# Order-picking mobile robot

**Who needs it**
- A systems integrator is fitting out one customer's assembly plant. Pickers there push carts and drop parts into the wrong order.
- They want a driverless wheeled robot with a rack of containers. It drives from pick to pick and then feeds the line.
- Volume: 50 a year.

**Load and picking**
- Six open Euro containers, 800 x 600 x 170 mm, with 20 kg in each.
- Highest container rim at most 1,650 mm above the floor.
- Containers go in and out by hand, without tools.
- It shows the picker, on either long side, which container takes the part.

**Driving**
- 1.5 m/s fully loaded; turns on the spot within a 1.25 m circle.
- Keeps driving over dips and ridges of 10 mm.
- If power fails at full speed and load, it stops within 1.25 m on a flat floor.

**Size and mass**
- At most 1,150 long, 780 wide and 1,850 mm high.
- At most 200 kg with empty containers.

**Energy**
- 16 hours on one charge, at an average draw of 120 W.
- Recharges within 2.5 hours at the site's 25 A dock for 48 V vehicles. The dock meets the robot's front with two contacts, 60 mm apart and 112 mm above the floor.

**Site**
- Dry indoor hall, sealed concrete, floor dust.
- Position marks on the ceiling; WLAN throughout.

**Safety**
- Detects legs on all sides, and warns people of its approach.
- Emergency stops to ISO 13850; the vehicle to ISO 3691-4.

**Service**
- Battery and electronics can be reached with the rack left standing.

**Design reasoning**

## One stack on a small footprint

Two columns of containers would measure at least 1,200 mm one way, so all six go in one stack. Battery and scanners set the height of the deck: the battery is 155 high on a floor at 49, its straps reach 210.5 and the scanners 211, and the deck's underside is at 215. With the deck's top at 220 and a pitch of 220, the highest rim is at 1,491.5.

Each container but the top one has 48.5 mm above it. It is lifted 18.5 over a low rear lip, with 30 left under the next tray, and drawn out to the rear. A pitch of 250 would give the hand more room, but it would raise the top container's 20 kg by another 150 and use up nearly all of the height limit. I keep 220.

## Turning inside 1.25 m

Drive wheels at one end, 360 from the middle, would swing the far corner round a circle of about 1.8 m. With the axle at mid-length the deck's corners sweep 1,119 mm. So two driven wheels stand in the middle, with a castor near each corner.

Six rigid wheels would leave a drive wheel hanging over a 10 mm dip. Each drive therefore sits on a trailing rocker of 10 mm steel, with its pivot 185 ahead of the axle. It swings 4 degrees each way, which is 185 x sin 4° = 12.9 mm at the wheel. A rubber buffer and a bolt head end the travel.

The spring has 4 mm wire, a 32 mm mean diameter and ten active coils, which gives 7.9 N/mm. Pressed by 35 mm it gives 276 N. The lever of 275/185 makes that 410 N at the tyre, and the drive's own weight adds about 50.

The full robot weighs 175 + 120 = 295 kg. Its castors then carry (2,894 - 920)/4 = 493 N each on average, against a rating of 120 kg. Empty, with both wheels at full bump, about 345 N is still left on the castors.

## Torque, grip and stopping

A ramp of 1 m/s² needs 295 N, and rolling at 2% needs 58. That is 353 N, or 13.2 N m a wheel. A 0.95 N m servo motor through 8 : 1 at 95% gives 7.2 N m rated and 21.6 peak. Cruising takes 2.2 N m. At 1.5 m/s the wheel turns at 191 rpm and the motor at 1,530, half its rated speed. The gearbox is rated at 18 N m, so the ramp is inside its rating, but the motor's full peak needs the gearbox maker's consent.

The pivot is only 50 above the floor, so traction changes a tyre's load by 50/185 = 0.27 of itself. A spring-applied brake of 1.5 N m on each motor gives 1.5 x 8/0.075 = 160 N at the wheel. Braking forward needs a friction of 160/(460 - 43) = 0.38. Two brakes slow 295 kg at 1.08 m/s², which takes 1.04 m from full speed.

The gearbox's shaft should not carry the wheel. A hollow C45 axle runs in two 6005 bearings in a turned aluminium carrier, and the keyed shaft enters it. With 460 N at the tyre the outer bearing sees 460 x 37/18 = 946 N, and a side force of 184 N at the floor adds 184 x 75/18 = 767 N, against a rating of about 11 kN. A lip seal keeps out the floor dust. Both drives fit on one line, and end 30 mm from the robot's middle.

## A rack that leaves the ends free

Posts at the corners would stand in front of scanners placed there, and would block the way of the deck. I put two uprights at mid-length instead, each of two 30 x 30 x 2 steel tubes, and accept cantilevered brackets under the trays. The containers pass the posts with 4 mm a side.

The full robot tips at a sideways push of about 2,894 x 219/1,400 = 453 N at 1,400 high, with its castors turned inward. Shared by four posts, that push bends each by 132 N m at its lowest cable hole, or about 78 MPa. The rack outlasts the tip.

Each post is bolted with two M8 to a bulkhead of the base. Two 4 mm spines join the bulkheads over the gearboxes. With the full robot at rest, castor load bends each spine by 987 x 0.36/2 = 178 N m, which is 37 MPa in the 85 mm left above its arch; a bump may double that.

## Opening the base under the rack

A one-piece deck would be trapped by the uprights. Deck and bottom tray are therefore split at mid-length, and each half draws out lengthwise once the lowest container is off. The front bay then opens by lifting its hood, the rear one by a screwed lid. The front holds most of the electronics, largely on a 6 mm aluminium plate; the 19 kg battery lies low in the rear.

## Showing the right container

One screen would make the picker match a number to a level. Lights in the tray rims point at the container itself. Each tray has two 250 x 19 windows on each long side, with eight LEDs behind each window.

## Seeing legs, and being seen

Two laser scanners stand on opposite corners, front left and rear right, and look out through a slot from 170 to 201 high. The uprights stand out through that plane. A cover's edge 301 along from the scanner and 67 outside it throws a shadow that is 141 mm deep beyond the deck at the far end. After every halt the safety controller therefore allows only 400 mm straight on at 0.3 m/s before it allows a turn.

A blue spot lamp on the top tray warns people ahead. A camera on a stainless arch looks up at the ceiling marks, and the WLAN aerial stands on the right upright. One stop button is there too, above the containers, and one on the top tray's rear lip, with a reset button near the lip's other end.

## Making fifty a year

Moulds and press tools make no sense at this number. Chassis, skirts, trays and brackets are laser-cut, folded or rolled, and powder-coated, so they keep to constant thickness and plain bends. The deck and upright covers are aluminium. Hubs, carriers and spring cups are turned from aluminium bar. Button pods and brake covers have pockets and grooves, and are printed in PA12. Motors, gearboxes, brakes, encoders, castors, tyres, battery, scanners and switchgear are bought.

## Leads past moving wheels

All leads cross each bulkhead in one row at 156 high. The windows are 32 high, so the harness goes through with its plugs on, and split jaws with rubber lips then close on it. A tyre at full bump reaches 163, so leads that pass it are tied down at 250 from the middle; the tyre's inner face is at 290. Each motor's lead has a slack loop for the drive's swing. The rack's leads climb between the posts.

## Order of assembly

The chassis is welded in a jig and coated. Springs, drives and castors go in from below. The uprights are pushed against welded stops, shimmed and bolted. Electronics, harness and battery follow, then skirts, lids and deck halves. The trays go on from the bottom up, then arch, buttons and covers. Drives and castors come off downward, so the robot must be lifted for them.

## Check against the brief

- Containers and rim height: met, six, with the top rim at 1,491.5 mm. The brackets' sag under 20 kg is to be tested.
- Exchange by hand: met. The top container must be lifted 44.5 over its taller rear lip, which is heavy work at that height. That lip must be as low as the others, for a lift of 18.5, with its buttons moved down between the ways of this container and the one below. That leaves 50 mm for pods 32 high, so a trial must show that neither container strikes them.
- Showing the container: met on both long sides. The 48.5 mm gap admits a flat hand from the ends; on the long sides the brackets narrow it. Bulky parts need the container drawn out.
- Speed and turning: met, 1.5 m/s and 1,119 mm.
- Dips and ridges: travel met, 12.9 mm. In a 10 mm dip a wheel keeps about 285 N, so a full ramp may slip there. To be tested. Starting from rest against a 10 mm ridge is missed: the two front castors need 987 x 26.5/30 = 872 N, and the drives' peak is 576 N, so the full robot needs a run-up. Will the buyer accept that, since larger castors would raise the deck?
- Stopping: 1.04 m by calculation plus the brake's delay, on a flat floor. To be tested.
- Size: met, 1,035 x 702 x 1,681 mm over lamp, buttons, screws and arch.
- Mass: 175 kg estimated, to be weighed.
- Running time: met on paper at 120 W; 51.2 x 45 = 2,304 Wh against 1,920. With the added scanners and lamp it is open, and 16 hours must be tested on a worn battery too.
- Charging: met on paper, 45/25 = 1.8 hours plus the slower end of the charge, with the pads at the dock's places.
- Legs on all sides: missed in two wedges beside the uprights; the creep after a halt is meant to bring them into view, which is to be tested. A scanner in each free corner must cover these wedges; at the rear, the controls' leads must make room for it and the slot must go on along the left flank.
- Warning: met ahead, by the spot lamp; missed when the robot backs off its dock. A second lamp must face the rear, clear of the containers' way out; with the added scanners it draws 17 W more, and 137 x 16 = 2,192 Wh leaves only 5% of a new battery.
- Site: camera and aerial are fitted for ceiling marks and WLAN. Dust is to be tested, since the front skirt's vents have no filters.
- Stops and vehicle standard: to be assessed. There is no button on the front or the left flank. Both need one.
- Service: met with the rack standing.

The weakest point is the empty robot's sideways stability. About 797 x 219/1,400 = 125 N at 1,400 high already lifts two castors, and 1,717 x 219/1,400 = 269 N tips it, because the skirts limit how far out these can stand. The base must grow to the 780 mm allowed, with its castors 39 further out: 1,717 x 258/1,400 = 316 N then tips it, and it turns in about 1,160 mm. A push test must show whether low ballast is needed too.

## Pushed over, or turning into a leg

The model that follows has none of these changes yet. All of them hold up its release, because each keeps someone from being hurt; the question about ridges does too, because a no from the buyer would change castors and deck.

design.py (build123d, millimetres) builds the pieces and their assembly, and ends with product, the parts list, where each made piece names the folder of its shop programs. Its other words: bodies: what moves as one, the first standing still; joins: how the copies of a body hold; joints: a tree, each at 0 in the pose drawn; stops: copies that meet at the end of a range; couples: gears, screws, belts and cables; rolls: how it runs on the floor; springs: their two ends; cables: drawn only; order: each copy with the way it comes from, and how far; show: about six seconds of the product at work; along: threaded on before the wire is fixed; carries: the load of its use; yearly: how many are made in a year; spec: the ratings, loads, sizes and flows of such a product; drives: what moves each axis; tools: tool points with their payload; unit: two parts of one bought reducer or screw. Part 1 of 4:

FILE: design.py
"""Order-picking mobile robot: a sprung differential base under a rack of six trays. The front is -x, the left side -y."""
import math

from build123d import *


SIDES = (-1, 1)
HANDS, ENDS = [(1, -1, "left"), (2, 1, "right")], [(1, -1, "Front"), (2, 1, "Rear")]
UP, DOWN = (0, 0, 1), (0, 0, -1)
CLEAR = {3: 3.4, 4: 4.5, 5: 5.5, 6: 6.6, 8: 9, 10: 10.5}  # clearance holes
WELD_NUT, WELD_HOLE = {4: (9, 3.5), 5: (10, 4)}, {4: 6, 5: 7}  # DIN 929 weld nuts: flats, height, and the hole for the pilot
SINK_D, SMALL_SINK_D = 11.2, 9  # countersinks for ISO 10642 M5 and M4
PITCH = {3: 0.5, 4: 0.7, 5: 0.8, 6: 1, 8: 1.25, 10: 1.5}

# Deck and skirts
DECK_Z, DECK_T, DECK_X, DECK_Y = 220, 5, 490, 342  # top face, thickness, half length, half width
SEAM = 1  # deck and bottom tray part under the container, and each half draws out lengthwise to open its bay
SEAM_FOAM = 3  # the strip that seals the seam is squeezed by a third
CORNER, CORNER_R = 66, 40  # the base's corners are cut at 45 degrees and rounded
RIM_H, RIM_T = 14, 3
SKIRT_X, SKIRT_Y, SKIRT_Z, SKIRT_T = 488, 340, 42, 2
NOSE_Z, RAMP_L = 62, 56  # the lower edge rises across the cut corners
SLOT_Z = 170  # floor of the scanner slot
REAR_SKIRT_TOP = DECK_Z - DECK_T - RIM_H - 0.5
END_SCREW_Y, END_SCREW_Z = 150, 130
STAY_X, STAY_Z, STAY_W = 215, 62, 24
SIDE_SCREW_X, SIDE_SCREW_Z = (135, 392), 152
LID_SCREW_X, LID_SCREW_Y = (164, 388), 322.5
SKIRT_GAP, SKIRT_SLOT, SKIRT_WASHER = 1.5, (8.5, 6.5), (5.3, 15)  # the skirts pass the chassis with this gap a side, and are screwed through slots onto nylon washers that fill it
LID_HOLE, LID_WASHER, LID_GAP = 7, (4.3, 12, 1.6), 1  # the lids float by 1.5 under heavy washers, DIN 7349; the rear one lies loose inside its skirt
VENT_X, VENT_Z, VENT_H = ((149, 184), (214, 228)), 98, 4  # slots in the front skirt's flanks
PANEL_Z, PANEL_SIZE, PANEL_DEPTH = 128, (150, 64), 42  # the controls stand in a recess of the rear skirt
PANEL_HOLE, SOCKET_HOLE, CONTROL_PITCH = 22.3, 16.2, 50

# Trays and containers
LEVELS, SHELF_PITCH = 6, 220
LEVEL_Z = [DECK_Z + k * SHELF_PITCH for k in range(LEVELS)]
TRAY_X, TRAY_Y, TRAY_T = 420, 340, 1.5
RAIL_H, RAIL_W, LIP_H, LIP_HOLE_Z = 50, 30, 46, 30
HEM_Y, HEM_L, HEM_R = 308, 6, 1.2  # the lips are hemmed inward
SILL_H, SILL_Y = 20, 311  # a container under another tray is drawn out over a low rear lip
GUIDE_X, GUIDE_Y = 200, 304  # the rear rails lead it in between the posts
LAMP_OUTLET_Y, OUTLET_Z = -42, 9  # leads through the top tray's lips
WINDOW_X, WINDOW_L, WINDOW_H = 270, 250, 19
WINDOW_Z = 15.5
DIFFUSER_L = WINDOW_L - 0.6
TONGUE_X, TONGUE_Y = 442, 244
CORNER_SCREWS, TONGUE_SCREWS = [(408, 216), (140, 292)], [(432, 55), (432, 155), (432, 220)]
TRAY_SCREWS = {e: [(x, s * y) for x, y in CORNER_SCREWS + TONGUE_SCREWS * (e < 0) for s in SIDES] for e in SIDES}
BLOCK_L, BLOCK_W, BLOCK_H, BLOCK_R, BLOCK_THREAD = 20, 25, 46, 2, 11
BLOCK_X, BLOCK_Y = TRAY_X - TRAY_T - 0.3 - BLOCK_L / 2, TRAY_Y - TRAY_T - BLOCK_W / 2
BLOCK_Z = RAIL_H - TRAY_T - BLOCK_H / 2
TOTE_L, TOTE_W, TOTE_H, TOTE_X = 800, 600, 170, -14  # Euro container, pushed up to the front lip
LIGHT_L, LIGHT_W, PCB_T, LIGHT_DEPTH, LIGHT_START = 265, 21.2, 1.6, 12.8, 132  # light board
LIGHT_LEDS, LIGHT_PLUG_Y = 8, 4.6

# Uprights and arch
COVER_X, COVER_Y, COVER_T, COVER_DEPTH = 121, 348, 2, 38
COVER_Z, COVER_SHOULDER, COVER_TOP, COVER_TOP_X = 35, 1370, 1422, 82
COVER_SCREW_Y, COVER_SCREW_Z, FOOT_SCREW_Z = 323, 977, 44
NOTCH_X, NOTCH_Y = COVER_X + 1, 301  # room for the upright in deck and trays
POST, POST_WALL, POST_X, POST_Y, POST_TOP = 30, 2, 103, 319, 1368
POST_FACE, POST_END = POST_Y + POST / 2, POST_X + POST / 2
RIVET_D = 5  # thread
RIVET_BODY = 6.9  # body diameter
RIVET_HEAD = 10  # head diameter
RIVET_HT = 1  # head thickness
RIVET_L = 13  # whole length before setting
RIVET_TL = 5.5  # threaded length, at the far end
RIVET_NECK = 5.6  # bore of the thin-walled neck
SMALL_RIVET_D = 4  # thread
SMALL_RIVET_BODY = 5.9  # body diameter
SMALL_RIVET_HEAD = 9  # head diameter
SMALL_RIVET_HT = 1  # head thickness
SMALL_RIVET_L = 11  # whole length before setting
SMALL_RIVET_TL = 4.5  # threaded length, at the far end
SMALL_RIVET_NECK = 4.7  # bore of the thin-walled neck
RIVET_HOLE, SMALL_RIVET_HOLE, FIX_FACE = 7, 6, POST_FACE + RIVET_HT  # brackets, head plates and covers lie on the heads of blind rivet nuts
BOSS_D, BOSS_L = 12, COVER_Y - COVER_T - POST_FACE  # under the cover's foot screws
POST_BOLT_Z, SLEEVE_D, POST_CABLE_HOLE = (125, 198), 14, 18
POST_SHIM_T = 1  # picked from 0.5 to 2 to fill the fitting gap between post and bulkhead
POST_STOP, POST_STOP_Z = 10, (110, 210)  # bars, welded plumb in a jig, that each post is pushed against
DUCT_T, DUCT_Z = 1, DECK_Z + 5
BRACKET_X, BRACKET_H, BRACKET_T, BRACKET_TIP, BRACKET_BAR = 330, 80, 3, 17, 21
BRACKET_SCREW_Z, BRACKET_FLANGE, TRAY_FIXING_X, TRAY_FIXING_Y = (-22, -62), 35, (210, 295), 306
HEAD_Z, HEAD_T, HEAD_SCREW_Z = 1312, 4, (1319, 1358)
POD_SIZE, POD_ROOM, POD_SCREW_X, STOP_HOLE, INSERT = (46, 32, 60), (26, 28), 18, 16.2, (5, 8)  # housing of a stop button
CROWN_X, CROWN_Y, AERIAL_HOLE = 56, 327, 12.2  # a stop button and the aerial stand on the right upright, above the containers
REAR_POD_Y, REAR_POD_Z = 220, 18  # on the top tray's rear lip stand the other stop button, to the left, and the reset button, to the right
ARCH_D, ARCH_WALL, ARCH_R, ARCH_FOOT, ARCH_KNEE, ARCH_LEAN, ARCH_SLANT = 25, 2, 50, 1346, 1533, 43, 185
ARCH_Y = FIX_FACE - ARCH_D / 2
BAR_X, BAR_Z = ARCH_SLANT * math.sin(math.radians(ARCH_LEAN)), ARCH_KNEE + ARCH_SLANT * math.cos(math.radians(ARCH_LEAN))
CAMERA_AT, CAMERA_SIZE, CAMERA_TILT = (176, -265, 1629), (50, 55, 48), 6
CAMERA_SCREW_X, BAR_SCREW_Y, BAR_CABLE_Y, BAR_CABLE_D = (-14, 14), (-246, -230), -238, 8
CAMERA_PAD = (12, 30, 8)  # tapped, and welded under the arch
LAMP_AT, LAMP_TILT, LAMP_D, LAMP_NOSE, LAMP_TAIL, LAMP_CHEEK = (-476, 0, 1370), 27, 54, 44, 26, 29
CAMERA_BRACKET_T, STIRRUP_T, STIRRUP_BOLT_Y = 4, 3, 17

# Charging contacts
CONTACT_Z, CONTACT_W, CONTACT_H, CONTACT_D, NECK_W, NECK_D = 112, 124, 44, 32, 84, 14
PAD_Y, PAD_W, PAD_H, PAD_T, PAD_SUNK, CONTACT_SCREW_Z, CONTACT_THREAD = 30, 44, 30, 5, 3, 13, 14
BEZEL_W, BEZEL_H, BEZEL_T = 100, 60, 1.5
POCKET = (PAD_W + 0.4, PAD_H + 0.4, 4.2)
NUT_POCKET, THIN_NUT, LUG_T, LUG_REACH, LUG_H = (11, 3), 2.5, 1, 10, 9  # the current passes only metal that nuts draw on metal
LUG_W, COLLAR_SIZE, COLLAR_R, COLLAR_Y = 10, (29, 20, 12), 3, PAD_Y - 4.5  # a collar of the block carries each terminal through bezel and skirt
LUG_KEY, TERMINAL_WELL = LUG_W + 0.6, 14  # its pocket keys the lug to 2 degrees, and takes a socket spanner

# Chassis
PLATE_T, TUB_T = 4, 3
BAY_X = POST_END + POST_SHIM_T  # half length of the drive bay
TUB_X, TUB_END = BAY_X + PLATE_T, SKIRT_X - SKIRT_T - TUB_T
FLOOR_Z, TUB_Y, WING_Z, WING_Y, WING_X, LEDGE_W = 44, 175, 108, SKIRT_Y - SKIRT_T - SKIRT_GAP, 404, 21.5
NOSE_L = 16  # the end plate's lip slopes at 45 degrees down to the floor, and shuts the bay
WING_CORNER = [(WING_X, 329), (425, 329), (TUB_END, 266)]  # the wings follow the skirt round its corners
FLOOR_TOP, WING_TOP, LID_Z, FRAME_TOP = FLOOR_Z + TUB_T, WING_Z + TUB_T, SLOT_Z - SKIRT_T, DECK_Z - DECK_T
BEAM_SCREW_X, BEAM_SCREW_Y = 102, 150
SPACER_D, SPACER_X, SPACER_Y, SPACER_THREAD = 20, (260, 390), 195, 15  # they stand in the scanners' blind sectors
END_SPACERS = [(x, s * SPACER_Y) for x in SPACER_X for s in SIDES]
SPACERS, BEAM_SCREWS = [(e * x, y) for e in SIDES for x, y in END_SPACERS], [(BEAM_SCREW_X, s * BEAM_SCREW_Y) for s in SIDES]
ENTRY_Z, ENTRY_WINDOW_H, ENTRY_WINDOWS = 156, 32, [(-265, 50), (0, 290), (265, 50)]  # all leads cross a bulkhead in one row; their plugs pass its windows (middle, width)
JAW_Y, JAW_T, JAW_EDGES, JAW_SCREW_Y, JAW_SCREW_Z = 300, 2, (5, 29), (90, 270), 23  # two jaws close on the row; their heights count from it
ENTRY_SEAL_H, ENTRY_SEAL_T = 18, 3
TIE_Y, TIE_ROW, TIE_SLOT = 250, (26, 6), (6, 4)  # the leads that pass a tyre are tied down well inboard of it: middle, width and height of their row
TIE_W, TIE_T, TIE_HEAD = 3.6, 1.2, (6.2, 6.4, 4.6)  # cable tie 3.6 x 140
LEAD_PAD_L, LEAD_PAD_W, LEAD_PAD_T = 24, 25, 3.5  # foam strip 25 x 5 that keeps them off the steel; the tie squeezes it by 30%
WIRING_ARM_W, WIRING_ARM_TIP, WIRING_ARM_Z = 16, 22, ENTRY_Z - TIE_ROW[1] / 2 - LEAD_PAD_T - PLATE_T
LID_X = TUB_X + JAW_T + ENTRY_SEAL_T + LID_GAP  # the lids end before the upper seals
CASTOR_X, CASTOR_Y = 360, 255
CASTOR_D, CASTOR_W, CASTOR_TRAIL, CASTOR_PLATE, CASTOR_HOLES = 80, 30, 36, (100, 85, 3), (80, 60)  # standard 100 x 85 castor plate
CASTOR_STUD, CASTOR_STUD_HEAD, CASTOR_STUD_HOLE = (8, 20), (18, 2.5), 8.3  # DIN 34817 weld screws: a castor comes off from below, with four nuts

# Suspension
AXLE_Z, PIVOT_X, PIVOT_Z, TOE_X, SWING = 75, -185, 50, 90, 4  # a long, low arm: traction changes the tyre's load by only 0.27 of itself
ROCKER_Y, ROCKER_T, PILOT_D, FLANGE_PCD = 245, 10, 50, 70  # 60 servo flange: pilot 50, four holes on 70
TUBE_Y, TUBE_L, TUBE_D, TUBE_SEAT, PIN_D, PIN_BORE, END_PLAY = 215, 58, 28, 24, 16, 8.2, 0.1
SHIM_T = 1  # picked from 0.5 to 1.5 to take up the welded frame's scatter
PIN_Y, PIN_L = TUBE_Y - 1 - END_PLAY, TUBE_L + 2 * (1 + END_PLAY)  # the hollow pin is clamped between two lugs
INNER_LUG_Y, LUG_Y, SPINE_Y = PIN_Y - SHIM_T - PLATE_T, PIN_Y + PIN_L, 196
TOE_W, TOE_H, TOE_L, TOE_Z, TOE_SCREW_X, TOE_THREAD = 40, 20, 46, 90, 8, 13
SPRING_Y, SPRING_Z, SPRING_L, SPRING_FREE, SPRING_D, SPRING_WIRE, SPRING_COILS = ROCKER_Y - TOE_L / 2, TOE_Z + TOE_H / 2, 85, 120, 36, 4, 10
BUFFER_D, BUFFER_H, BRIDGE_Z, BRIDGE_T, CUP_T = 25, 20, 193, 10, 4
CUP_SOCKET, PRELOAD_L = (10.2, 12), 35  # the preload screw turns on the floor of a plain socket, and sets the spring from -3 to +4
SIN, COS, LEVER = math.sin(math.radians(SWING)), math.cos(math.radians(SWING)), TOE_X - PIVOT_X
BUMP_Z = PIVOT_Z + (LEVER + BUFFER_D / 2) * SIN + (SPRING_Z + BUFFER_H - PIVOT_Z) * COS  # the buffer's edge at full bump
DROOP_Z = PIVOT_Z + (TOE_Z - TOE_H / 2 - PIVOT_Z - 8 - LEVER * SIN) / COS  # the bolt that the toe meets at full droop
HARNESS_AT, HARNESS_HOLE = (-58, 185), 32

# Drive: distances from the middle of the robot along the axle
WHEEL_D, WHEEL_W, WHEEL_Y, BAND_BORE, WEB_T, WHEEL_PCD, RATIO = 150, 30, 305, 120, 6, 46, 8
CARRIER_Y, CARRIER_L, CARRIER_FLANGE = ROCKER_Y + ROCKER_T, 48, 8
BEARING_BORE, BEARING_D, BEARING_W, BEARING_Y, BEARING_GAP = 25, 47, 12, 262, 6  # 6005
AXLE_SEAT, CARRIER_SEAT = BEARING_BORE + 0.01, BEARING_D - 0.01  # ground k5, and N7
BEARINGS_L = 2 * BEARING_W + BEARING_GAP
SEAL_BORE, SEAL_W, AXLE_FLANGE_D, AXLE_FLANGE_T, AXLE_TAIL = 30, 7, 60, 10, 4
WEB_Y = WHEEL_Y + WHEEL_W / 2 - WEB_T
SHAFT_D, KEY_AT = 14, 29.5
KEYWAY_R = SHAFT_D / 2 + 2.3
GEARBOX_L, MOTOR_L, BRAKE_FLANGE_T, BRAKE_L, ENCODER_L, CUP_L = 73, 80, 4, 29, 18, 55
MOTOR_Y = ROCKER_Y - GEARBOX_L
BRAKE_Y = MOTOR_Y - MOTOR_L - BRAKE_FLANGE_T  # the friction face of the brake's flange
BRAKE_PCD, ENCODER_PCD, ENCODER_LEAD, BRAKE_LEAD, MOTOR_LEAD = 48, 32, 38, 20, 60
MOTOR_LOOP = 48  # the motor's lead swings out by this and comes back to its socket, so that it stays slack at full droop
CUP_RIM, LEAD_SLOT, LEAD_D, DRAIN_D = BRAKE_FLANGE_T - 0.2, 7, 4, 4
LEAD_SEAL_W, LEAD_SEAL_T, LEAD_SEAL_Y, LEAD_SEAL_END = 6.5, 3, 33.5, -ENCODER_LEAD - 6  # two rubber strips shut the cover's slot round the leads

# Electrics
BATTERY_X, BATTERY_SIZE, STRAP_X, STRAP_W, STRAP_T, STRAP_SCREW_Y = 255, (250, 326, 155), (190, 320), 25, 3, 196
BATTERY_Z, BATTERY_PLAY = FLOOR_TOP + SKIRT_T, 1.5
BATTERY_PLUG, BATTERY_GRIP_Y = (-90, 41), 115  # the socket faces up in a well: its place along the pack, and its height
FOAM_T, STRAP_Z = 5, BATTERY_Z + BATTERY_SIZE[2] + 3.5  # the straps squeeze their foam by 30%
SCANNER_AT, SCANNER_TURN, SCANNER_W, SCANNER_HOLES = (418, 281), 45, 80, 56  # front left and rear right: each looks along one end, and along one flank as far as the upright's shadow
SCANNER_COVER_PCD = 67  # six screws hold its window
STAND_T, STAND_EARS, EAR_HOLE = 6, [(-25, s * 62) for s in SIDES], 4.8
PLATE_X, PLATE_SIZE, PLATE_HOLES, PILLAR = 288, (314, 330, 6), (294, 310), 8
PLATE_Z = FLOOR_TOP + PLATE_SIZE[2]
UNIT_X, UNIT_Y, UNIT_HOLES, UNIT_SIZE = 190, 262, (108, 56), (96, 76, 30)  # amplifiers, converter and radio on the wings
COMPUTER_AT, COMPUTER_HOLES = (-205, -68), (70, 142)
NETWORK_AT, NETWORK_SIZE, NETWORK_HOLES = (-205, 38), (112, 40, 36), 124
BOARD_AT, BOARD_SIZE, BOARD_HOLES = (-190, 116), (84, 90), (76, 82)
BOARD_PLUGS = {"supply": (-34, 26), "serial": (-34, 8), "lamp": (34, -30), "left lights": (34, -15), "right lights": (34, 0)}
IMU_AT, IMU_HOLES = (-250, 95), 36
DIODE_AT, DIODE_SIZE, DIODE_HOLES = (-410, -50), (40, 70, 25), 52  # it lies on the aluminium plate, which takes its 1.3 W
CHARGE_AT, CHARGE_SIZE, CHARGE_HOLES, CHARGE_POLES, CHARGE_PLUG_H = (-425, 31), (24, 32, 25), 44, 14, 20  # the socket for the hood's leads
DIN_X, DIN_L, DIN_SCREW_Y, DIN_DEPTH = -328, 310, 145, 84  # 35 mm mounting rail, EN 60715
DIN_UNITS = {"Fuse holder": (54, [-110]), "Contactor": (45, [-60, -14.5]), "Charge relay": (36, [26.5]), "Safety controller": (45, [67.5]), "Terminal block": (36, [108.5]), "Precharge relay": (18, [136])}
END_CLAMP_W, END_CLAMP_Y = 8, (-141.2, 149.2)
SAFETY_Y, BRAKE_SOCKET_Y, BRAKE_SOCKET_Z, BRAKE_SOCKET_L = DIN_UNITS["Safety controller"][1][0], 8, 51, 8


def along(point, way):
    """A place whose z axis points that way."""
    return Plane(origin=point, z_dir=way).location


def grid(centre, size):
    return [(centre[0] + i * size[0] / 2, centre[1] + j * size[1] / 2) for i in SIDES for j in SIDES]


def circle_of(d, count, start=0):
    return [(d / 2 * math.cos(a), d / 2 * math.sin(a)) for a in (math.radians(start + 360 * k / count) for k in range(count))]


def bent(points, t, r=None):
    """Section of bent sheet: the points run along one face, the metal lies to their left, r is the inner radius."""
    r, face = r or t, [Vector(*p) for p in points]
    ways = [(b - a).normalized() for a, b in zip(face, face[1:])]
    left = [Vector(-w.Y, w.X) for w in ways]
    back = [p + (a + b) * t / (1 + a.dot(b)) for p, a, b in zip(face, left[:1] + left, left + left[-1:])]
    with BuildSketch(mode=Mode.PRIVATE) as section:
        Polygon(*face, *back[::-1], align=None)
        for p, q, a, b in zip(face[1:], back[1:], ways, ways[1:]):
            inner, outer = (q, p) if a.cross(b).Z > 0 else (p, q)
            fillet(section.vertices().sort_by_distance(inner)[0], r)
            fillet(section.vertices().sort_by_distance(outer)[0], r + t)
    return section.sketch


def outline(points, r=0, corners=None):
    """A polygon with all or some of its corners rounded."""
    if sum(a[0] * b[1] - b[0] * a[1] for a, b in zip(points, points[1:] + points[:1])) < 0:
        points = points[::-1]
    with BuildSketch(mode=Mode.PRIVATE) as shape:
        Polygon(*points, align=None)
        if r:
            fillet([shape.vertices().sort_by_distance((*p, 0))[0] for p in corners or points], r)
    return shape.sketch


def mirrored(half):
    """The points of a right half, and their mirror images."""
    return half + [(-x, y) for x, y in half[::-1]]


def half_plan(x, y, start):
    """One end of the base in plan, from the left upright round to the right one."""
    return [(start, -y), (x - CORNER, -y), (x, CORNER - y), (x, y - CORNER), (x - CORNER, y), (start, y)]


def slab(x, y, z, mode=Mode.ADD):
    """A box between those limits, in the part that is being built."""
    with Locations((sum(x) / 2, sum(y) / 2, sum(z) / 2)):
        Box(abs(x[1] - x[0]), abs(y[1] - y[0]), abs(z[1] - z[0]), mode=mode)


def drum(d, z, at=((0, 0),), mode=Mode.ADD):
    """Cylinders along z between those limits."""
    with Locations(*[(*p, sum(z) / 2) for p in at]):
        Cylinder(d / 2, abs(z[1] - z[0]), mode=mode)


def holes(d, points, way=UP, depth=6):
    """Holes that reach depth to both sides of each point."""
    with Locations(*[along(p, way) for p in points]):
        Hole(d / 2, depth)


def blind_thread(d, depth, points, way):
    """Tapped holes under those points, with the tap drill three pitches deeper; way points out of the piece."""
    core, floor = (d - PITCH[d]) / 2, -depth - 3 * PITCH[d]
    section = outline([(0, 0), (d / 2, 0), (d / 2, -depth), (core, -depth), (core, floor), (0, floor - 0.6 * core)])
    for p in points:
        revolve(along(p, way) * (Plane.XZ * section), Axis(p, way), mode=Mode.SUBTRACT)


def turned(profile):
    """A piece turned about z from its half section (radius, z)."""
    with BuildPart() as piece:
        revolve(Plane.XZ * outline(profile), Axis.Z)
    return piece.part


def ring(bore, outside, width):
    return turned([(bore / 2, 0), (outside / 2, 0), (outside / 2, width), (bore / 2, width)])


# ---------------------------------------------------------------- deck and skirts
def deck_half(e):
    """Drawn toward +x."""
    with BuildPart() as deck:
        end = half_plan(DECK_X, DECK_Y, NOTCH_X)
        extrude(outline([(SEAM, -NOTCH_Y), (NOTCH_X, -NOTCH_Y), *end, (NOTCH_X, NOTCH_Y), (SEAM, NOTCH_Y)], CORNER_R, end[1:-1]), DECK_T, DOWN)
        with Locations(*BEAM_SCREWS, *END_SPACERS):
            CounterSinkHole(CLEAR[5] / 2, SINK_D / 2, counter_sink_angle=90)
        holes(4, TRAY_SCREWS[e])
    return deck.part


def make_front_deck():
    return deck_half(-1)


def make_rear_deck():
    return deck_half(1)


def make_seam_seal():
    """On the rear deck's edge, and drawn before it is squeezed"""
    with BuildPart() as seal:
        slab((SEAM - SEAM_FOAM, SEAM), (-NOTCH_Y, NOTCH_Y), (-DECK_T, 0))
    return seal.part


def make_deck_rim():
    with BuildPart() as rim:
        extrude(bent(half_plan(DECK_X, DECK_Y, NOTCH_X), RIM_T, CORNER_R - RIM_T), RIM_H, UP)
    return rim.part


def skirt_slots(points, way):
    """Level slots through a skirt's wall."""
    with BuildSketch(*[Plane(p, Vector(UP).cross(Vector(way)), way) for p in points], mode=Mode.PRIVATE) as slots:
        SlotOverall(*SKIRT_SLOT)
    extrude(slots.sketch, 2 * SKIRT_T, both=True, mode=Mode.SUBTRACT)


def skirt_wall(top):
    with BuildPart() as skirt:
        extrude(Pos(0, 0, SKIRT_Z) * bent(half_plan(SKIRT_X, SKIRT_Y, TUB_X), SKIRT_T, CORNER_R - SKIRT_T), top - SKIRT_Z, UP)
        ramp = outline([(-RAMP_L / 2, SKIRT_Z), (RAMP_L / 2, NOSE_Z), (RAMP_L, NOSE_Z), (RAMP_L, SKIRT_Z)])
        for s in SIDES:
            corner = Plane((SKIRT_X - CORNER / 2, s * (SKIRT_Y - CORNER / 2), 0), (1, -s, 0), (-s, -1, 0))
            extrude(corner * ramp, 3 * SKIRT_T, both=True, mode=Mode.SUBTRACT)
        slab((SKIRT_X - CORNER / 2 + RAMP_L / 2 * math.cos(math.pi / 4), SKIRT_X), (-SKIRT_Y, SKIRT_Y), (SKIRT_Z, NOSE_Z), Mode.SUBTRACT)
        skirt_slots([(SKIRT_X, s * END_SCREW_Y, END_SCREW_Z) for s in SIDES], (1, 0, 0))
        skirt_slots([(STAY_X, s * SKIRT_Y, STAY_Z) for s in SIDES], (0, 1, 0))
    return skirt.part


def contact_openings():
    """For the contact block's screws and collars."""
    with BuildSketch(mode=Mode.PRIVATE) as openings:
        with GridLocations(0, 2 * CONTACT_SCREW_Z, 1, 2):
            Circle(CLEAR[5] / 2)
        with GridLocations(2 * COLLAR_Y, 0, 2, 1):
            RectangleRounded(COLLAR_SIZE[0] + 1, COLLAR_SIZE[1] + 1, COLLAR_R)
    return openings.sketch


def make_front_skirt():
    with BuildPart() as skirt:
        add(skirt_wall(SLOT_Z))
        extrude(Plane.YZ.offset(SKIRT_X) * Pos(0, CONTACT_Z) * contact_openings(), SKIRT_T, (-1, 0, 0), mode=Mode.SUBTRACT)
        with BuildSketch(Plane.XZ):
            for start, end in VENT_X:
                with Locations(((start + end) / 2, VENT_Z)):
                    SlotOverall(end - start, VENT_H)
        extrude(amount=SKIRT_Y, both=True, mode=Mode.SUBTRACT)
    return skirt.part


def make_rear_skirt():
    with BuildPart() as skirt:
        add(skirt_wall(REAR_SKIRT_TOP))
        x, y = SKIRT_X - CORNER / 2, SKIRT_Y - CORNER / 2
        slot = outline([(x - 20, 20 - y), (x + 60, -y - 60), (x + 60, y + 60), (x - 20, y - 20)])
        extrude(Pos(0, 0, SLOT_Z) * slot, 50, UP, mode=Mode.SUBTRACT)  # the rear scanner's slot runs across the end and along the right flank
        slab((TUB_X, SKIRT_X), (0, SKIRT_Y), (SLOT_Z, DECK_Z), Mode.SUBTRACT)
        skirt_slots([(x, s * SKIRT_Y, SIDE_SCREW_Z) for x in SIDE_SCREW_X for s in SIDES], (0, 1, 0))
        with BuildSketch(Plane.YZ.offset(SKIRT_X)):
            with Locations((0, PANEL_Z)):
                RectangleRounded(*PANEL_SIZE, 2)
        extrude(amount=-SKIRT_T, mode=Mode.SUBTRACT)
    return skirt.part


def make_control_recess():
    """A pan welded behind the rear skirt's window. z = 0 is the face that the controls stand on"""
    t, deep = SKIRT_T, PANEL_DEPTH - SKIRT_T
    with BuildPart() as recess:
        for plane, across, length in ((Plane.XZ, *PANEL_SIZE), (Plane.YZ, *PANEL_SIZE[::-1])):
            extrude(plane * bent([(across / 2, deep), (across / 2, 0), (-across / 2, 0), (-across / 2, deep)], t), length / 2 - t - 0.2, both=True)
        holes(SOCKET_HOLE, [(-CONTROL_PITCH, 0)])
        for x in (0, CONTROL_PITCH):  # 22 mm panel hole with its notch, IEC 60947-5-1
            holes(PANEL_HOLE, [(x, 0)])
            slab((x - 1.6, x + 1.6), (0, 13), (-t, 0), Mode.SUBTRACT)
    return recess.part


def bay_lid(gap):
    """The floor of a scanner slot, that far inside its skirt."""
    inset = SKIRT_T + gap
    with BuildPart() as lid:
        plan = half_plan(SKIRT_X, SKIRT_Y, LID_X)
        extrude(outline(plan, CORNER_R, plan[1:-1]), SKIRT_T, UP)
        extrude(bent(plan, inset, CORNER_R - inset), SKIRT_T, UP, mode=Mode.SUBTRACT)
        for s in SIDES:  # lets the lid down past the post bolts
            slab((LID_X, TUB_X + 10), (s * (POST_Y - 9), s * (POST_Y + 9)), (0, SKIRT_T), Mode.SUBTRACT)
        holes(SCANNER_W - 2, [SCANNER_AT])
        holes(SPACER_D + 4, END_SPACERS)
        holes(LID_HOLE, [(x, s * LID_SCREW_Y) for x in LID_SCREW_X for s in SIDES])
    return lid.part


def make_hood_lid():
    return bay_lid(0)


def make_rear_lid():
    """Shuts the rear bay round the battery and its straps"""
    x, y = BATTERY_X + BATTERY_SIZE[0] / 2 + 2 * BATTERY_PLAY, BATTERY_SIZE[1] / 2 + 2 * BATTERY_PLAY
    with BuildPart() as lid:
        add(bay_lid(LID_GAP))
        with BuildSketch():
            RectangleRounded(2 * x, 2 * y, 4)
            with Locations(*[(at, 0) for at in STRAP_X]):
                RectangleRounded(STRAP_W + 5, 2 * (y + STRAP_T + LID_GAP), 1)
        extrude(amount=SKIRT_T, mode=Mode.SUBTRACT)
    return lid.part


def make_contact_bezel():
    with BuildPart() as bezel:
        with BuildSketch():
            RectangleRounded(BEZEL_W, BEZEL_H, 3)
            add(contact_openings(), mode=Mode.SUBTRACT)
        extrude(amount=-BEZEL_T)
    return bezel.part


def make_contact_block():
    """z points out of the skirt, x lies across the robot."""
    with BuildPart() as block:
        slab((-CONTACT_W / 2, CONTACT_W / 2), (-CONTACT_H / 2, CONTACT_H / 2), (NECK_D, CONTACT_D))
        slab((-NECK_W / 2, NECK_W / 2), (-CONTACT_H / 2, CONTACT_H / 2), (0, NECK_D))
        with BuildSketch(Plane.XY.offset(CONTACT_D)):
            with GridLocations(2 * PAD_Y, 0, 2, 1):
                RectangleRounded(*POCKET)
        extrude(amount=-PAD_SUNK, mode=Mode.SUBTRACT)
        holes(CLEAR[5], [(s * PAD_Y, 0) for s in SIDES], depth=CONTACT_D)
        drum(NUT_POCKET[0], (CONTACT_D - PAD_SUNK - NUT_POCKET[1], CONTACT_D), [(s * PAD_Y, 0) for s in SIDES], Mode.SUBTRACT)
        with BuildSketch():
            with GridLocations(2 * COLLAR_Y, 0, 2, 1):
                RectangleRounded(*COLLAR_SIZE[:2], COLLAR_R)
            with GridLocations(2 * PAD_Y - LUG_REACH, 0, 2, 1):
                SlotCenterToCenter(LUG_REACH, LUG_KEY, mode=Mode.SUBTRACT)
            with GridLocations(2 * PAD_Y, 0, 2, 1):
                Circle(TERMINAL_WELL / 2, mode=Mode.SUBTRACT)
        extrude(amount=-COLLAR_SIZE[2])
        blind_thread(5, CONTACT_THREAD, [(0, s * CONTACT_SCREW_Z, 0) for s in SIDES], DOWN)
    return block.part


def make_contact_pad():
    with BuildPart() as pad:
        with BuildSketch():
            RectangleRounded(PAD_W, PAD_H, 4)
        extrude(amount=-PAD_T)
        CounterSinkHole(CLEAR[5] / 2, SINK_D / 2, counter_sink_angle=90)
    return pad.part


# ---------------------------------------------------------------- rack
def tray_pan(lips):
    """Floor, light rails and lips. lips: the height of each end that has one; a low one has cheeks that close the rails."""
    flat_x, relief, fold = TRAY_X - 2 * TRAY_T, 4 * TRAY_T, HEM_R + TRAY_T
    with BuildSketch(Plane.XZ) as hem:
        with Locations((TRAY_X - fold, -fold)):
            Circle(fold)
            Circle(HEM_R, mode=Mode.SUBTRACT)
            Rectangle(2 * fold, fold, align=(Align.CENTER, Align.MAX), mode=Mode.SUBTRACT)
        with Locations((TRAY_X - 2 * fold, -fold)):
            Rectangle(TRAY_T, HEM_L, align=(Align.MIN, Align.MAX))
    with BuildPart() as tray:
        rails = [(RAIL_W - TRAY_Y, RAIL_H), (-TRAY_Y, RAIL_H), (-TRAY_Y, 0), (TRAY_Y, 0), (TRAY_Y, RAIL_H), (TRAY_Y - RAIL_W, RAIL_H)]
        extrude(Plane.YZ * bent(rails, TRAY_T), flat_x, both=True)
        for e, height in lips.items():
            lip = bent([(flat_x - 5, 0), (TRAY_X, 0), (TRAY_X, LIP_H - fold)], TRAY_T)
            extrude(Rot(0, 0, 90 - 90 * e) * (Plane.XZ * lip), TRAY_Y - relief, both=True)
            slab((e * (TRAY_X - TRAY_T), e * TRAY_X), (-TRAY_Y, TRAY_Y), (relief, LIP_H - fold))
            if height < LIP_H:
                gate = mirrored([(SILL_Y, height - fold), (SILL_Y, LIP_H - fold - 2.5), (SILL_Y + 2.5, LIP_H - fold)])
                extrude(Plane.YZ.offset(e * TRAY_X) * outline(gate), TRAY_T, (-e, 0, 0), mode=Mode.SUBTRACT)
                for s in SIDES:
                    guide = [(e * x, s * y) for x, y in ((NOTCH_X, TRAY_Y - RAIL_W), (NOTCH_X, GUIDE_Y), (GUIDE_X, TRAY_Y - RAIL_W))]
                    extrude(Pos(0, 0, RAIL_H) * outline(guide), TRAY_T, DOWN)
            else:
                holes(CLEAR[6], [(e * TRAY_X, 0, LIP_HOLE_Z)], (1, 0, 0))
            extrude(Pos(0, 0, height) * Rot(0, 0, 90 - 90 * e) * hem.sketch, HEM_Y, both=True)
            for s in SIDES:
                slab((e * (TRAY_X - relief), e * TRAY_X), (s * (TRAY_Y - relief), s * TRAY_Y), (0, relief), Mode.SUBTRACT)
        for s in SIDES:
            slab((-NOTCH_X, NOTCH_X), (s * NOTCH_Y, s * TRAY_Y), (0, RAIL_H), Mode.SUBTRACT)
        with BuildSketch(Plane.XZ):
            with Locations(*[(e * WINDOW_X, WINDOW_Z) for e in SIDES]):
                Rectangle(WINDOW_L, WINDOW_H)
            with Locations(*[(e * BLOCK_X, BLOCK_Z) for e in SIDES]):
                Circle(CLEAR[4] / 2)
        extrude(amount=TRAY_Y, both=True, mode=Mode.SUBTRACT)
        holes(CLEAR[4], [(*p, RAIL_H) for p in grid((0, 0), (2 * BLOCK_X, 2 * BLOCK_Y))])
    return tray.part


TRAY_FIXINGS = [(e * x, s * TRAY_FIXING_Y) for s in SIDES for e in SIDES for x in TRAY_FIXING_X]


def rack_tray(rear_lip):
    with BuildPart() as tray:
        add(tray_pan({-1: LIP_H, 1: rear_lip}))
        with BuildSketch():
            with GridLocations(250, 270, 3, 2):  # lightening windows under the container
                RectangleRounded(190, 200, 30)
            with Locations(*TRAY_FIXINGS):  # slots take up the scatter of tray and uprights
                SlotCenterToCenter(3, CLEAR[4], rotation=90)
        extrude(amount=TRAY_T, mode=Mode.SUBTRACT)
    return tray.part


def make_tray():
    return rack_tray(SILL_H)


def make_top_tray():
    with BuildPart() as tray:
        add(rack_tray(LIP_H))
        holes(BAR_CABLE_D, [(-TRAY_X, LAMP_OUTLET_Y, OUTLET_Z), *[(TRAY_X, s * REAR_POD_Y, OUTLET_Z) for s in SIDES]], (1, 0, 0), 2)
        holes(CLEAR[4], [(TRAY_X, s * REAR_POD_Y + e * POD_SCREW_X, REAR_POD_Z) for s in SIDES for e in SIDES], (1, 0, 0), 2)
        holes(CLEAR[5], [(-TRAY_X, s * STIRRUP_BOLT_Y, LIP_HOLE_Z) for s in SIDES], (1, 0, 0), 2)
    return tray.part


def bottom_tray_half(e):
    """Drawn toward +x. The rear half has a low lip, the front half a flat tongue."""
    with BuildPart() as tray:
        add(tray_pan({1: SILL_H} if e > 0 else {}))
        slab((-TRAY_X, SEAM), (-TRAY_Y, TRAY_Y), (0, RAIL_H), Mode.SUBTRACT)
        if e < 0:
            tongue = [(TRAY_X - 2 * TRAY_T, -TONGUE_Y), (TONGUE_X - 10, -TONGUE_Y), (TONGUE_X, 10 - TONGUE_Y)]
            extrude(outline(tongue + [(x, -y) for x, y in tongue[::-1]]), TRAY_T, UP)
        holes(CLEAR[4], TRAY_SCREWS[e], depth=2)
        holes(SINK_D + 2, BEAM_SCREWS + END_SPACERS, depth=2)  # the deck's screws pass
    return tray.part


def make_front_bottom_tray():
    return bottom_tray_half(-1)


def make_rear_bottom_tray():
    return bottom_tray_half(1)


def make_rail_end_block():
    with BuildPart() as block:
        with BuildSketch(Plane.YZ):
            RectangleRounded(BLOCK_W, BLOCK_H, BLOCK_R)
        extrude(amount=BLOCK_L / 2, both=True)
        blind_thread(4, BLOCK_THREAD, [(0, BLOCK_W / 2, 0)], (0, 1, 0))
        blind_thread(4, BLOCK_THREAD, [(0, 0, BLOCK_H / 2)], UP)
    return block.part


def diffuser_section():
    """Half of it: across the window, and inward from the rail's wall. The light board snaps in from the open back, under barbs of 0.7."""
    nose, wall, seat, back = WINDOW_H / 2 - 0.2, LIGHT_W / 2 + 0.1, 9.5, LIGHT_DEPTH + PCB_T + 0.1
    side, barb = wall + 1.5, LIGHT_W / 2 - 0.7
    return [(nose, -TRAY_T), (nose, 0), (side, 0), (side, back + 2.4), (wall + 0.3, back + 2.4), (barb, back + 0.4), (barb, back), (wall, back),
            (wall, LIGHT_DEPTH), (seat, LIGHT_DEPTH), (seat, LIGHT_DEPTH - 1.5), (wall, LIGHT_DEPTH - 1.5), (wall, 1), (nose - 1.5, 1)]


def make_light_diffuser():
    with BuildPart() as diffuser:
        extrude(Plane.YZ * outline(mirrored(diffuser_section())), DIFFUSER_L / 2, both=True)
    return diffuser.part


def make_light_board():
    with BuildPart() as board:
        slab((0, LIGHT_L), (-LIGHT_W / 2, LIGHT_W / 2), (0, PCB_T))
    return board.part


def make_tray_bracket():
    """Lies against the rivet nuts at y = 0; its flanges reach under the tray toward -y."""
    t, root = BRACKET_T, NOTCH_X + 3
    with BuildPart() as bracket:
        web = mirrored([(root, -BRACKET_H), (BRACKET_X, -BRACKET_TIP), (BRACKET_X, -2 * t), (root, -2 * t), (root, -3 * t)])
        extrude(Plane.XZ * outline(web), t, (0, 1, 0))
        window = [(138, -BRACKET_BAR), (262, -BRACKET_BAR), (138, -59)]
        for e in SIDES:
            extrude(Plane.YZ.offset(e * root) * bent([(t, -3 * t), (t, 0), (-BRACKET_FLANGE, 0)], t), BRACKET_X - root, (e, 0, 0))
            lead_in = [(e * BRACKET_X, -20), (e * BRACKET_X, -BRACKET_FLANGE), (e * (BRACKET_X - 25), -BRACKET_FLANGE)]
            extrude(outline(lead_in), t, DOWN, mode=Mode.SUBTRACT)  # for the rim of the container below
            extrude(Plane.XZ * outline([(e * x, z) for x, z in window], 1.5), t, (0, 1, 0), mode=Mode.SUBTRACT)
        holes(CLEAR[5], [(e * POST_X, 0, z) for e in SIDES for z in BRACKET_SCREW_Z], (0, 1, 0))
        holes(4, [(e * x, TRAY_FIXING_Y - FIX_FACE) for e in SIDES for x in TRAY_FIXING_X])
    return bracket.part


RIVET_Z = [*[z + dz for z in LEVEL_Z[1:] for dz in BRACKET_SCREW_Z], *HEAD_SCREW_Z]
POST_CABLE_Z = [z + WINDOW_Z for z in LEVEL_Z]


def make_post():
    with BuildPart() as post:
        with BuildSketch(Plane.XY.offset(COVER_Z)):
            RectangleRounded(POST, POST, 2 * POST_WALL)
            RectangleRounded(POST - 2 * POST_WALL, POST - 2 * POST_WALL, POST_WALL, mode=Mode.SUBTRACT)
        extrude(amount=POST_TOP - COVER_Z)
        holes(RIVET_HOLE, [(0, POST / 2, z) for z in RIVET_Z], (0, 1, 0))
        for d, y, heights in ((SLEEVE_D, 0, POST_BOLT_Z), (POST_CABLE_HOLE, 0, POST_CABLE_Z), (SMALL_RIVET_HOLE, COVER_SCREW_Y - POST_Y, [COVER_SCREW_Z])):
            holes(d, [(0, y, z) for z in heights], (1, 0, 0), POST)
    return post.part


def make_post_sleeve():
    """Welded through the post and dressed flush, so that its bolt clamps solid steel."""
    return ring(CLEAR[8], SLEEVE_D, POST)


def make_post_shim():
    """Its y is the height"""
    with BuildPart() as shim:
        slab((-POST / 2, POST / 2), POST_STOP_Z, (-POST_SHIM_T / 2, POST_SHIM_T / 2))
        holes(CLEAR[8], [(0, z) for z in POST_BOLT_Z])
    return shim.part


def make_post_stop():
    with BuildPart() as stop:
        slab((-POST_STOP / 2, POST_STOP / 2), (-POST_STOP / 2, POST_STOP / 2), POST_STOP_Z)
    return stop.part


def make_cover_boss():
    return ring(5, BOSS_D, BOSS_L)


def make_duct_wall():
    with BuildPart() as wall:
        slab((POST / 2 - POST_X, POST_X - POST / 2), (0, DUCT_T), (DUCT_Z, ARCH_FOOT - 2))
    return wall.part


def cover_edges(inset):
    """The upright cover's right half, that far inside its outline: foot, shoulder and top corner."""
    slope = math.atan2(COVER_X - COVER_TOP_X, COVER_TOP - COVER_SHOULDER)
    return [(COVER_X - inset, COVER_Z), (COVER_X - inset, COVER_SHOULDER - inset * math.tan(slope / 2)), (COVER_TOP_X - inset * math.tan(math.pi / 4 - slope / 2), COVER_TOP - inset)]


def edge_plane(a, b):
    """At point a of a face in XZ: z runs toward b, x points out of the face's outline, y lies along the face's normal."""
    way = Vector(b[0] - a[0], 0, b[1] - a[1]).normalized()
    return Plane((a[0], 0, a[1]), (way.Z, 0, -way.X), way)


def shoulder_screw(e):
    """Where the screw on the cover's slanted shoulder sits, and the way out."""
    x, z = (COVER_X + COVER_TOP_X) / 2, (COVER_SHOULDER + COVER_TOP) / 2
    return Vector(e * x, COVER_SCREW_Y, z), Vector(e * (COVER_TOP - COVER_SHOULDER), 0, COVER_X - COVER_TOP_X).normalized()


def make_left_upright_cover():
    """Its face lies at y = 0 and its flanges point to -y."""
    t, shallow = COVER_T, FIX_FACE + BRACKET_T + 0.5 - COVER_Y
    face = mirrored(cover_edges(2 * t))
    with BuildPart() as cover:
        extrude(Plane.XZ * outline(face, 10, [face[0], face[-1]]), t, (0, -1, 0))
        ends = [(face[0][0], COVER_Z + 12), *face[1:-1], (face[-1][0], COVER_Z + 12)]
        for a, b in zip(ends, ends[1:]):
            plane = edge_plane(a, b)
            extrude(plane.offset(0.2) * bent([(2 * t, -COVER_DEPTH), (2 * t, 0), (-0.1, 0)], t), math.dist(a, b) - 0.4, plane.z_dir)
        for low, high in [(COVER_Z, DECK_Z + RAIL_H - 8)] + [(z - BRACKET_H - 1, z + RAIL_H - 8) for z in LEVEL_Z[1:]]:
            slab((-COVER_X, COVER_X), (-COVER_DEPTH, shallow), (low, high), Mode.SUBTRACT)  # round brackets and cables
        slab((-ARCH_D / 2 - 1, ARCH_D / 2 + 1), (-COVER_DEPTH, FIX_FACE + 1 - COVER_Y), (COVER_TOP - t, COVER_TOP), Mode.SUBTRACT)
        holes(CLEAR[5], [(e * POST_X, 0, FOOT_SCREW_Z) for e in SIDES], (0, 1, 0))
        holes(CLEAR[4], [(e * COVER_X, COVER_SCREW_Y - COVER_Y, COVER_SCREW_Z) for e in SIDES], (1, 0, 0))
        for at, way in map(shoulder_screw, SIDES):
            holes(CLEAR[4], [at - Vector(0, COVER_Y, 0)], way)
    return cover.part


def make_right_upright_cover():
    with BuildPart() as cover:
        add(make_left_upright_cover())
        for d, places in ((BAR_CABLE_D, [-CROWN_X]), (CLEAR[4], [e * POD_SCREW_X - CROWN_X for e in SIDES]), (AERIAL_HOLE, [CROWN_X])):
            holes(d, [(x, CROWN_Y - COVER_Y, COVER_TOP) for x in places])
    return cover.part


def make_stop_pod():
    """It stands on its open end at z = 0, and is screwed on from behind"""
    length, width, height = POD_SIZE
    with BuildPart() as pod:
        with BuildSketch():
            RectangleRounded(length, width, 5)
        extrude(amount=height)
        fillet(pod.edges().group_by(Axis.Z)[-1], 1.5)
        with BuildSketch():
            RectangleRounded(*POD_ROOM, 2)
        extrude(amount=height - STOP_PANEL, mode=Mode.SUBTRACT)
        holes(STOP_HOLE, [(0, 0, height)])
        drum(INSERT[0], (0, INSERT[1] + 2), [(e * POD_SCREW_X, 0) for e in SIDES], Mode.SUBTRACT)
    return pod.part


def make_head_plate():
    """Carries a leg of the arch; its two tabs take the cover's shoulder screws. Lies against the rivet nuts at y = 0."""
    t = HEAD_T
    _, shoulder, top = cover_edges(COVER_T + 2 * t)
    plan = mirrored([(shoulder[0], HEAD_Z), shoulder, top])
    with BuildPart() as plate:
        extrude(Plane.XZ * outline(plan), t, (0, 1, 0))
        for a, b in (plan[1:3], plan[3:5]):
            plane = edge_plane(a, b)
            extrude(plane.offset(15) * bent([(2 * t, -22), (2 * t, t), (-0.1, t)], t), math.dist(a, b) - 30, plane.z_dir)
        for e in SIDES:  # the aerial's stud and the leads pass when the cover comes off
            slab((e * (CROWN_X - 10), e * (CROWN_X + 10)), (0, t), (COVER_TOP - 37, COVER_TOP), Mode.SUBTRACT)
        holes(CLEAR[5], [(e * POST_X, 0, z) for e in SIDES for z in HEAD_SCREW_Z], (0, 1, 0))
        for at, way in map(shoulder_screw, SIDES):
            holes(4, [at - Vector(0, FIX_FACE, 0)], way)
    return plate.part


BAR_OUTLET = (BAR_X + ARCH_D / 2, BAR_CABLE_Y, BAR_Z)


def make_arch():
    leg = [(0, ARCH_FOOT), (0, ARCH_KNEE), (BAR_X, BAR_Z)]
    with BuildPart() as arch:
        with BuildLine() as path:
            FilletPolyline(*[(x, -ARCH_Y, z) for x, z in leg], *[(x, ARCH_Y, z) for x, z in leg[::-1]], radius=ARCH_R)
        with BuildSketch(Plane((0, -ARCH_Y, ARCH_FOOT))):
            Circle(ARCH_D / 2)
            Circle(ARCH_D / 2 - ARCH_WALL, mode=Mode.SUBTRACT)
        sweep(path=path.wire())
        holes(BAR_CABLE_D, [BAR_OUTLET], (1, 0, 0))
    return arch.part


PAD_UNDER = BAR_Z - ARCH_D / 2 - CAMERA_PAD[2]


def make_camera_pad():
    with BuildPart() as pad:
        Box(*CAMERA_PAD)
        holes(4, [(0, y - BAR_CABLE_Y) for y in BAR_SCREW_Y])
    return pad.part


CAMERA_PLACE = Pos(CAMERA_AT) * Rot(0, CAMERA_TILT, 0)
CAMERA_SCREWS = [(CAMERA_PLACE * Pos(x, 0, 0)).position for x in CAMERA_SCREW_X]

def make_camera_bracket():
    t, y, top, half = CAMERA_BRACKET_T, CAMERA_AT[1], PAD_UNDER, 15
    with BuildPart() as bracket:
        extrude(Plane.YZ.offset(BAR_X) * bent([(BAR_SCREW_Y[1] + 7, top), (y, top), (y, top - 3 * t)], t), half, both=True)
        toe = [(CAMERA_AT[0] - 26, CAMERA_AT[2] - 12), (CAMERA_AT[0] + 22, CAMERA_AT[2] - 12), (CAMERA_AT[0] + 22, CAMERA_AT[2] + 12)]
        web = [(BAR_X - half, top - 3 * t), (BAR_X - half, top - 6 * t), *toe, (BAR_X + half, top - 3 * t)]
        extrude(Plane.XZ.offset(-y) * outline(web, 5, toe), t, (0, 1, 0))
        holes(CLEAR[4], [(BAR_X, at, top) for at in BAR_SCREW_Y])
        holes(CLEAR[4], CAMERA_SCREWS, (0, 1, 0))
    return bracket.part


def make_lamp_stirrup():
    """Its back lies on the tray's lip at x = 0."""
    t, y, half = STIRRUP_T, LAMP_CHEEK + STIRRUP_T, 11
    x, z = LAMP_AT[0] + TRAY_X, LAMP_AT[2] - LEVEL_Z[-1] - LIP_HOLE_Z
    with BuildPart() as stirrup:
        extrude(bent([(-14, -y), (0, -y), (0, y), (-14, y)], t), half, both=True)
        eye = [(x - 10, z + 10), (x - 10, z - 10)]
        for s in SIDES:
            arm = outline([(-14, -half), (-14, half), (x + 8, z + 10), *eye], 8, eye)
            extrude(Plane.XZ.offset(-s * LAMP_CHEEK) * arm, t, (0, s, 0))
        holes(CLEAR[5], [(x, 0, z)], (0, 1, 0), y + 1)
        holes(CLEAR[5], [(0, s * STIRRUP_BOLT_Y, 0) for s in SIDES], (1, 0, 0))
    return stirrup.part


def make_container():
    """Euro container 800 x 600 with open hand holes."""
    rib, wall, band = 12, 3, 142
    with BuildPart() as tote:
        for inset, low, high in ((22, 0, 10), (rib, 10, TOTE_H), (0, 10, 13), (0, band, band + 2.5), (1, 155, 157), (0, TOTE_H - 3, TOTE_H)):
            with BuildSketch(Plane.XY.offset(low)):
                RectangleRounded(TOTE_L - 2 * inset, TOTE_W - 2 * inset, max(14 - inset, 8))
            extrude(amount=high - low)
        with BuildSketch(Plane.XY.offset(13)):  # upright ribs
            with Locations(*[(e * x, 0) for e in SIDES for x in (64, 324, 350)]):
                Rectangle(wall, TOTE_W)
            with Locations(*[(0, s * y) for s in SIDES for y in (64, 222, 250)]):
                Rectangle(TOTE_L, wall)
            for e in SIDES:
                for s in SIDES:
                    with Locations((e * (TOTE_L / 2 - 12), s * (TOTE_W / 2 - 12))):
                        Rectangle(20, wall, rotation=45 * e * s)
        extrude(amount=TOTE_H - 16)
        with BuildSketch(Plane.XY.offset(104)):  # ledges under the hand holes
            Rectangle(TOTE_L - 2, 128)
            Rectangle(128, TOTE_W - 2)
        extrude(amount=2.5)
        for inset, low in ((22 + wall, wall), (rib + wall, 13)):
            with BuildSketch(Plane.XY.offset(low)):
                RectangleRounded(TOTE_L - 2 * inset, TOTE_W - 2 * inset, 5)
            extrude(amount=TOTE_H, mode=Mode.SUBTRACT)
        for plane in (Plane.XZ, Plane.YZ):
            with BuildSketch(plane):
                with Locations((0, 124)):
                    RectangleRounded(108, 32, 4)
            extrude(amount=TOTE_L, both=True, mode=Mode.SUBTRACT)
    return tote.part


# ---------------------------------------------------------------- chassis
CASTOR_BOLTS = [p for s in SIDES for p in grid((CASTOR_X, s * CASTOR_Y), CASTOR_HOLES)]
UNIT_SCREWS = [p for s in SIDES for p in grid((UNIT_X, s * UNIT_Y), UNIT_HOLES)]
SCANNER_PLACE = Pos(*SCANNER_AT, WING_TOP + STAND_T) * Rot(0, 0, SCANNER_TURN)
STAND_SCREWS = [tuple((SCANNER_PLACE * Pos(*ear)).position)[:2] for ear in STAND_EARS]
PLATE_SCREWS = grid((PLATE_X, 0), PLATE_HOLES)
JAW_HOLES = [s * y for s in SIDES for y in JAW_SCREW_Y]
STRAP_SCREWS = [(x, s * STRAP_SCREW_Y) for x in STRAP_X for s in SIDES]


def make_tub():
    """Floor of a bay, with two wings over the castors. Drawn as the rear one; the front one is the same."""
    half = [(TUB_Y, FLOOR_Z), (TUB_Y, WING_Z), (WING_Y, WING_Z), (WING_Y, LID_Z), (WING_Y - LEDGE_W, LID_Z)]
    with BuildPart() as tub:
        extrude(Plane.YZ.offset(TUB_X) * bent([(-y, z) for y, z in half[::-1]] + half, TUB_T), TUB_END - TUB_X, (1, 0, 0))
        for s in SIDES:
            corner = [(WING_X, s * SKIRT_Y), *[(x, s * y) for x, y in WING_CORNER], (TUB_END, s * SKIRT_Y)]
            extrude(outline(corner), DECK_Z, UP, mode=Mode.SUBTRACT)
            slab((WING_X, TUB_END), (s * UNIT_Y, s * SKIRT_Y), (WING_TOP, DECK_Z), Mode.SUBTRACT)
            edge = WING_Y - LEDGE_W  # the scanner passes the ledge's end
            extrude(Pos(0, 0, LID_Z) * outline([(WING_X - 10, s * edge), (WING_X, s * edge), (WING_X, s * (edge + 10))]), TUB_T, DOWN, mode=Mode.SUBTRACT)
        x, z = TUB_END - NOSE_L, FLOOR_TOP + TUB_T + 1  # the walls follow the end plate's lip
        nose = [(x, FLOOR_Z), (x, z), (x + TUB_T, z), (TUB_END, z + NOSE_L - TUB_T), (TUB_END, FLOOR_Z)]
        extrude(Plane.XZ * outline(nose), TUB_Y, both=True, mode=Mode.SUBTRACT)
        for d, points in ((CASTOR_STUD_HOLE, CASTOR_BOLTS), (WELD_HOLE[4], UNIT_SCREWS + STAND_SCREWS), (WELD_HOLE[5], STRAP_SCREWS), (CLEAR[5], END_SPACERS)):
            holes(d, [(*p, WING_Z) for p in points])
        holes(WELD_HOLE[4], [(*p, FLOOR_Z) for p in PLATE_SCREWS])
        holes(WELD_HOLE[4], [(x, s * LID_SCREW_Y, LID_Z) for x in LID_SCREW_X for s in SIDES])
        holes(WELD_HOLE[5], [(x, s * WING_Y, SIDE_SCREW_Z) for x in SIDE_SCREW_X for s in SIDES], (0, 1, 0))
    return tub.part


def make_bulkhead():
    """Its face toward the drive bay lies at x = 0; its top flange carries the deck."""
    t, y, flange = PLATE_T, WING_Y, 180
    with BuildPart() as bulkhead:
        half = [(LUG_Y + 15, FLOOR_Z - 6), (y, WING_Z - 12), (y, FRAME_TOP), (flange + t, FRAME_TOP), (flange + t, FRAME_TOP - 3 * t), (flange, FRAME_TOP - 3 * t)]
        extrude(Plane.YZ * outline(mirrored(half)), t, (1, 0, 0))
        extrude(Plane.XZ * bent([(t, FRAME_TOP - 3 * t), (t, FRAME_TOP), (-28, FRAME_TOP)], t), flange, both=True)
        with BuildSketch(Plane.YZ):
            for middle, width in ENTRY_WINDOWS:
                with Locations((middle, ENTRY_Z)):
                    RectangleRounded(width, ENTRY_WINDOW_H, 6)
            with Locations(*[(s * (ROCKER_Y + ROCKER_T / 2), PIVOT_Z) for s in SIDES]):  # the rocker passes
                RectangleRounded(ROCKER_T + 10, 80, 5)
        extrude(amount=t, mode=Mode.SUBTRACT)
        holes(CLEAR[8], [(0, s * POST_Y, z) for s in SIDES for z in POST_BOLT_Z], (1, 0, 0))
        holes(WELD_HOLE[5], [(BEAM_SCREW_X - BAY_X, s * BEAM_SCREW_Y, FRAME_TOP) for s in SIDES])
        holes(4, [(0, at, ENTRY_Z + way * JAW_SCREW_Z) for at in JAW_HOLES for way in SIDES], (1, 0, 0))
    return bulkhead.part


def make_entry_jaw():
    """Half of a split cable entry. Its y is the height, and the leads lie at y = 0."""
    near, far = JAW_EDGES
    with BuildPart() as jaw:
        with BuildSketch():
            with Locations((0, -(near + far) / 2)):
                RectangleRounded(2 * JAW_Y, far - near, 2)
        extrude(amount=JAW_T / 2, both=True)
        holes(CLEAR[4], [(x, -JAW_SCREW_Z) for x in JAW_HOLES])
    return jaw.part


def make_spine():
    """Joins the bulkheads over the gearbox. Its y is the height."""
    low, arch = FLOOR_Z - 6, [(-48, 130), (48, 130)]
    with BuildPart() as spine:
        plan = [(-BAY_X, low), (-48, low), *arch, (48, low), (BAY_X, low), (BAY_X, FRAME_TOP), (-BAY_X, FRAME_TOP)]
        extrude(outline(plan, 15, arch), PLATE_T, UP)
        for d, at in ((CLEAR[10], (TOE_X, DROOP_Z)), (HARNESS_HOLE, HARNESS_AT)):
            holes(d, [at])
    return spine.part


def make_pivot_lug():
    """About the pivot; welded in the corner between the front bulkhead and the wing."""
    back, top, low, cope = -TUB_X - PIVOT_X, WING_Z - PIVOT_Z, FLOOR_Z - 6 - PIVOT_Z, 8
    with BuildPart() as lug:
        nose = [(-16, -16), (16, -16)]
        extrude(outline([*nose, (back, low), (back, top - cope), (back - cope, top), (-16, top)], 12, nose[:1]), PLATE_T, UP)
        holes(PIN_BORE, [(0, 0)])
    return lug.part


def make_spring_bridge():
    with BuildPart() as bridge:
        x, y = BAY_X - TOE_X, SPRING_Y - SPINE_Y
        extrude(outline([(-x, -y), (x, -y), (x, y), (-x, y)]), BRIDGE_T, UP)
        holes(10, [(0, 0)], depth=BRIDGE_T)
    return bridge.part


def make_wiring_arm():
    """About its cable tie; welded to the spine, it carries the leads that pass the tyre"""
    x, root = WIRING_ARM_W / 2, SPINE_Y - TIE_Y
    with BuildPart() as arm:
        tip = [(x, WIRING_ARM_TIP), (-x, WIRING_ARM_TIP)]
        with BuildSketch():
            add(outline([(-x, root), (x, root), *tip], 4, tip))
            with GridLocations(0, TIE_ROW[0] + TIE_SLOT[1], 1, 2):
                RectangleRounded(*TIE_SLOT, 1, mode=Mode.SUBTRACT)
        extrude(amount=PLATE_T)
    return arm.part


def make_lead_pad():
    """On the wiring arm and over both its edges, drawn as it is squeezed"""
    with BuildPart() as pad:
        slab((-LEAD_PAD_L / 2, LEAD_PAD_L / 2), (-LEAD_PAD_W / 2, LEAD_PAD_W / 2), (PLATE_T, PLATE_T + LEAD_PAD_T))
    return pad.part
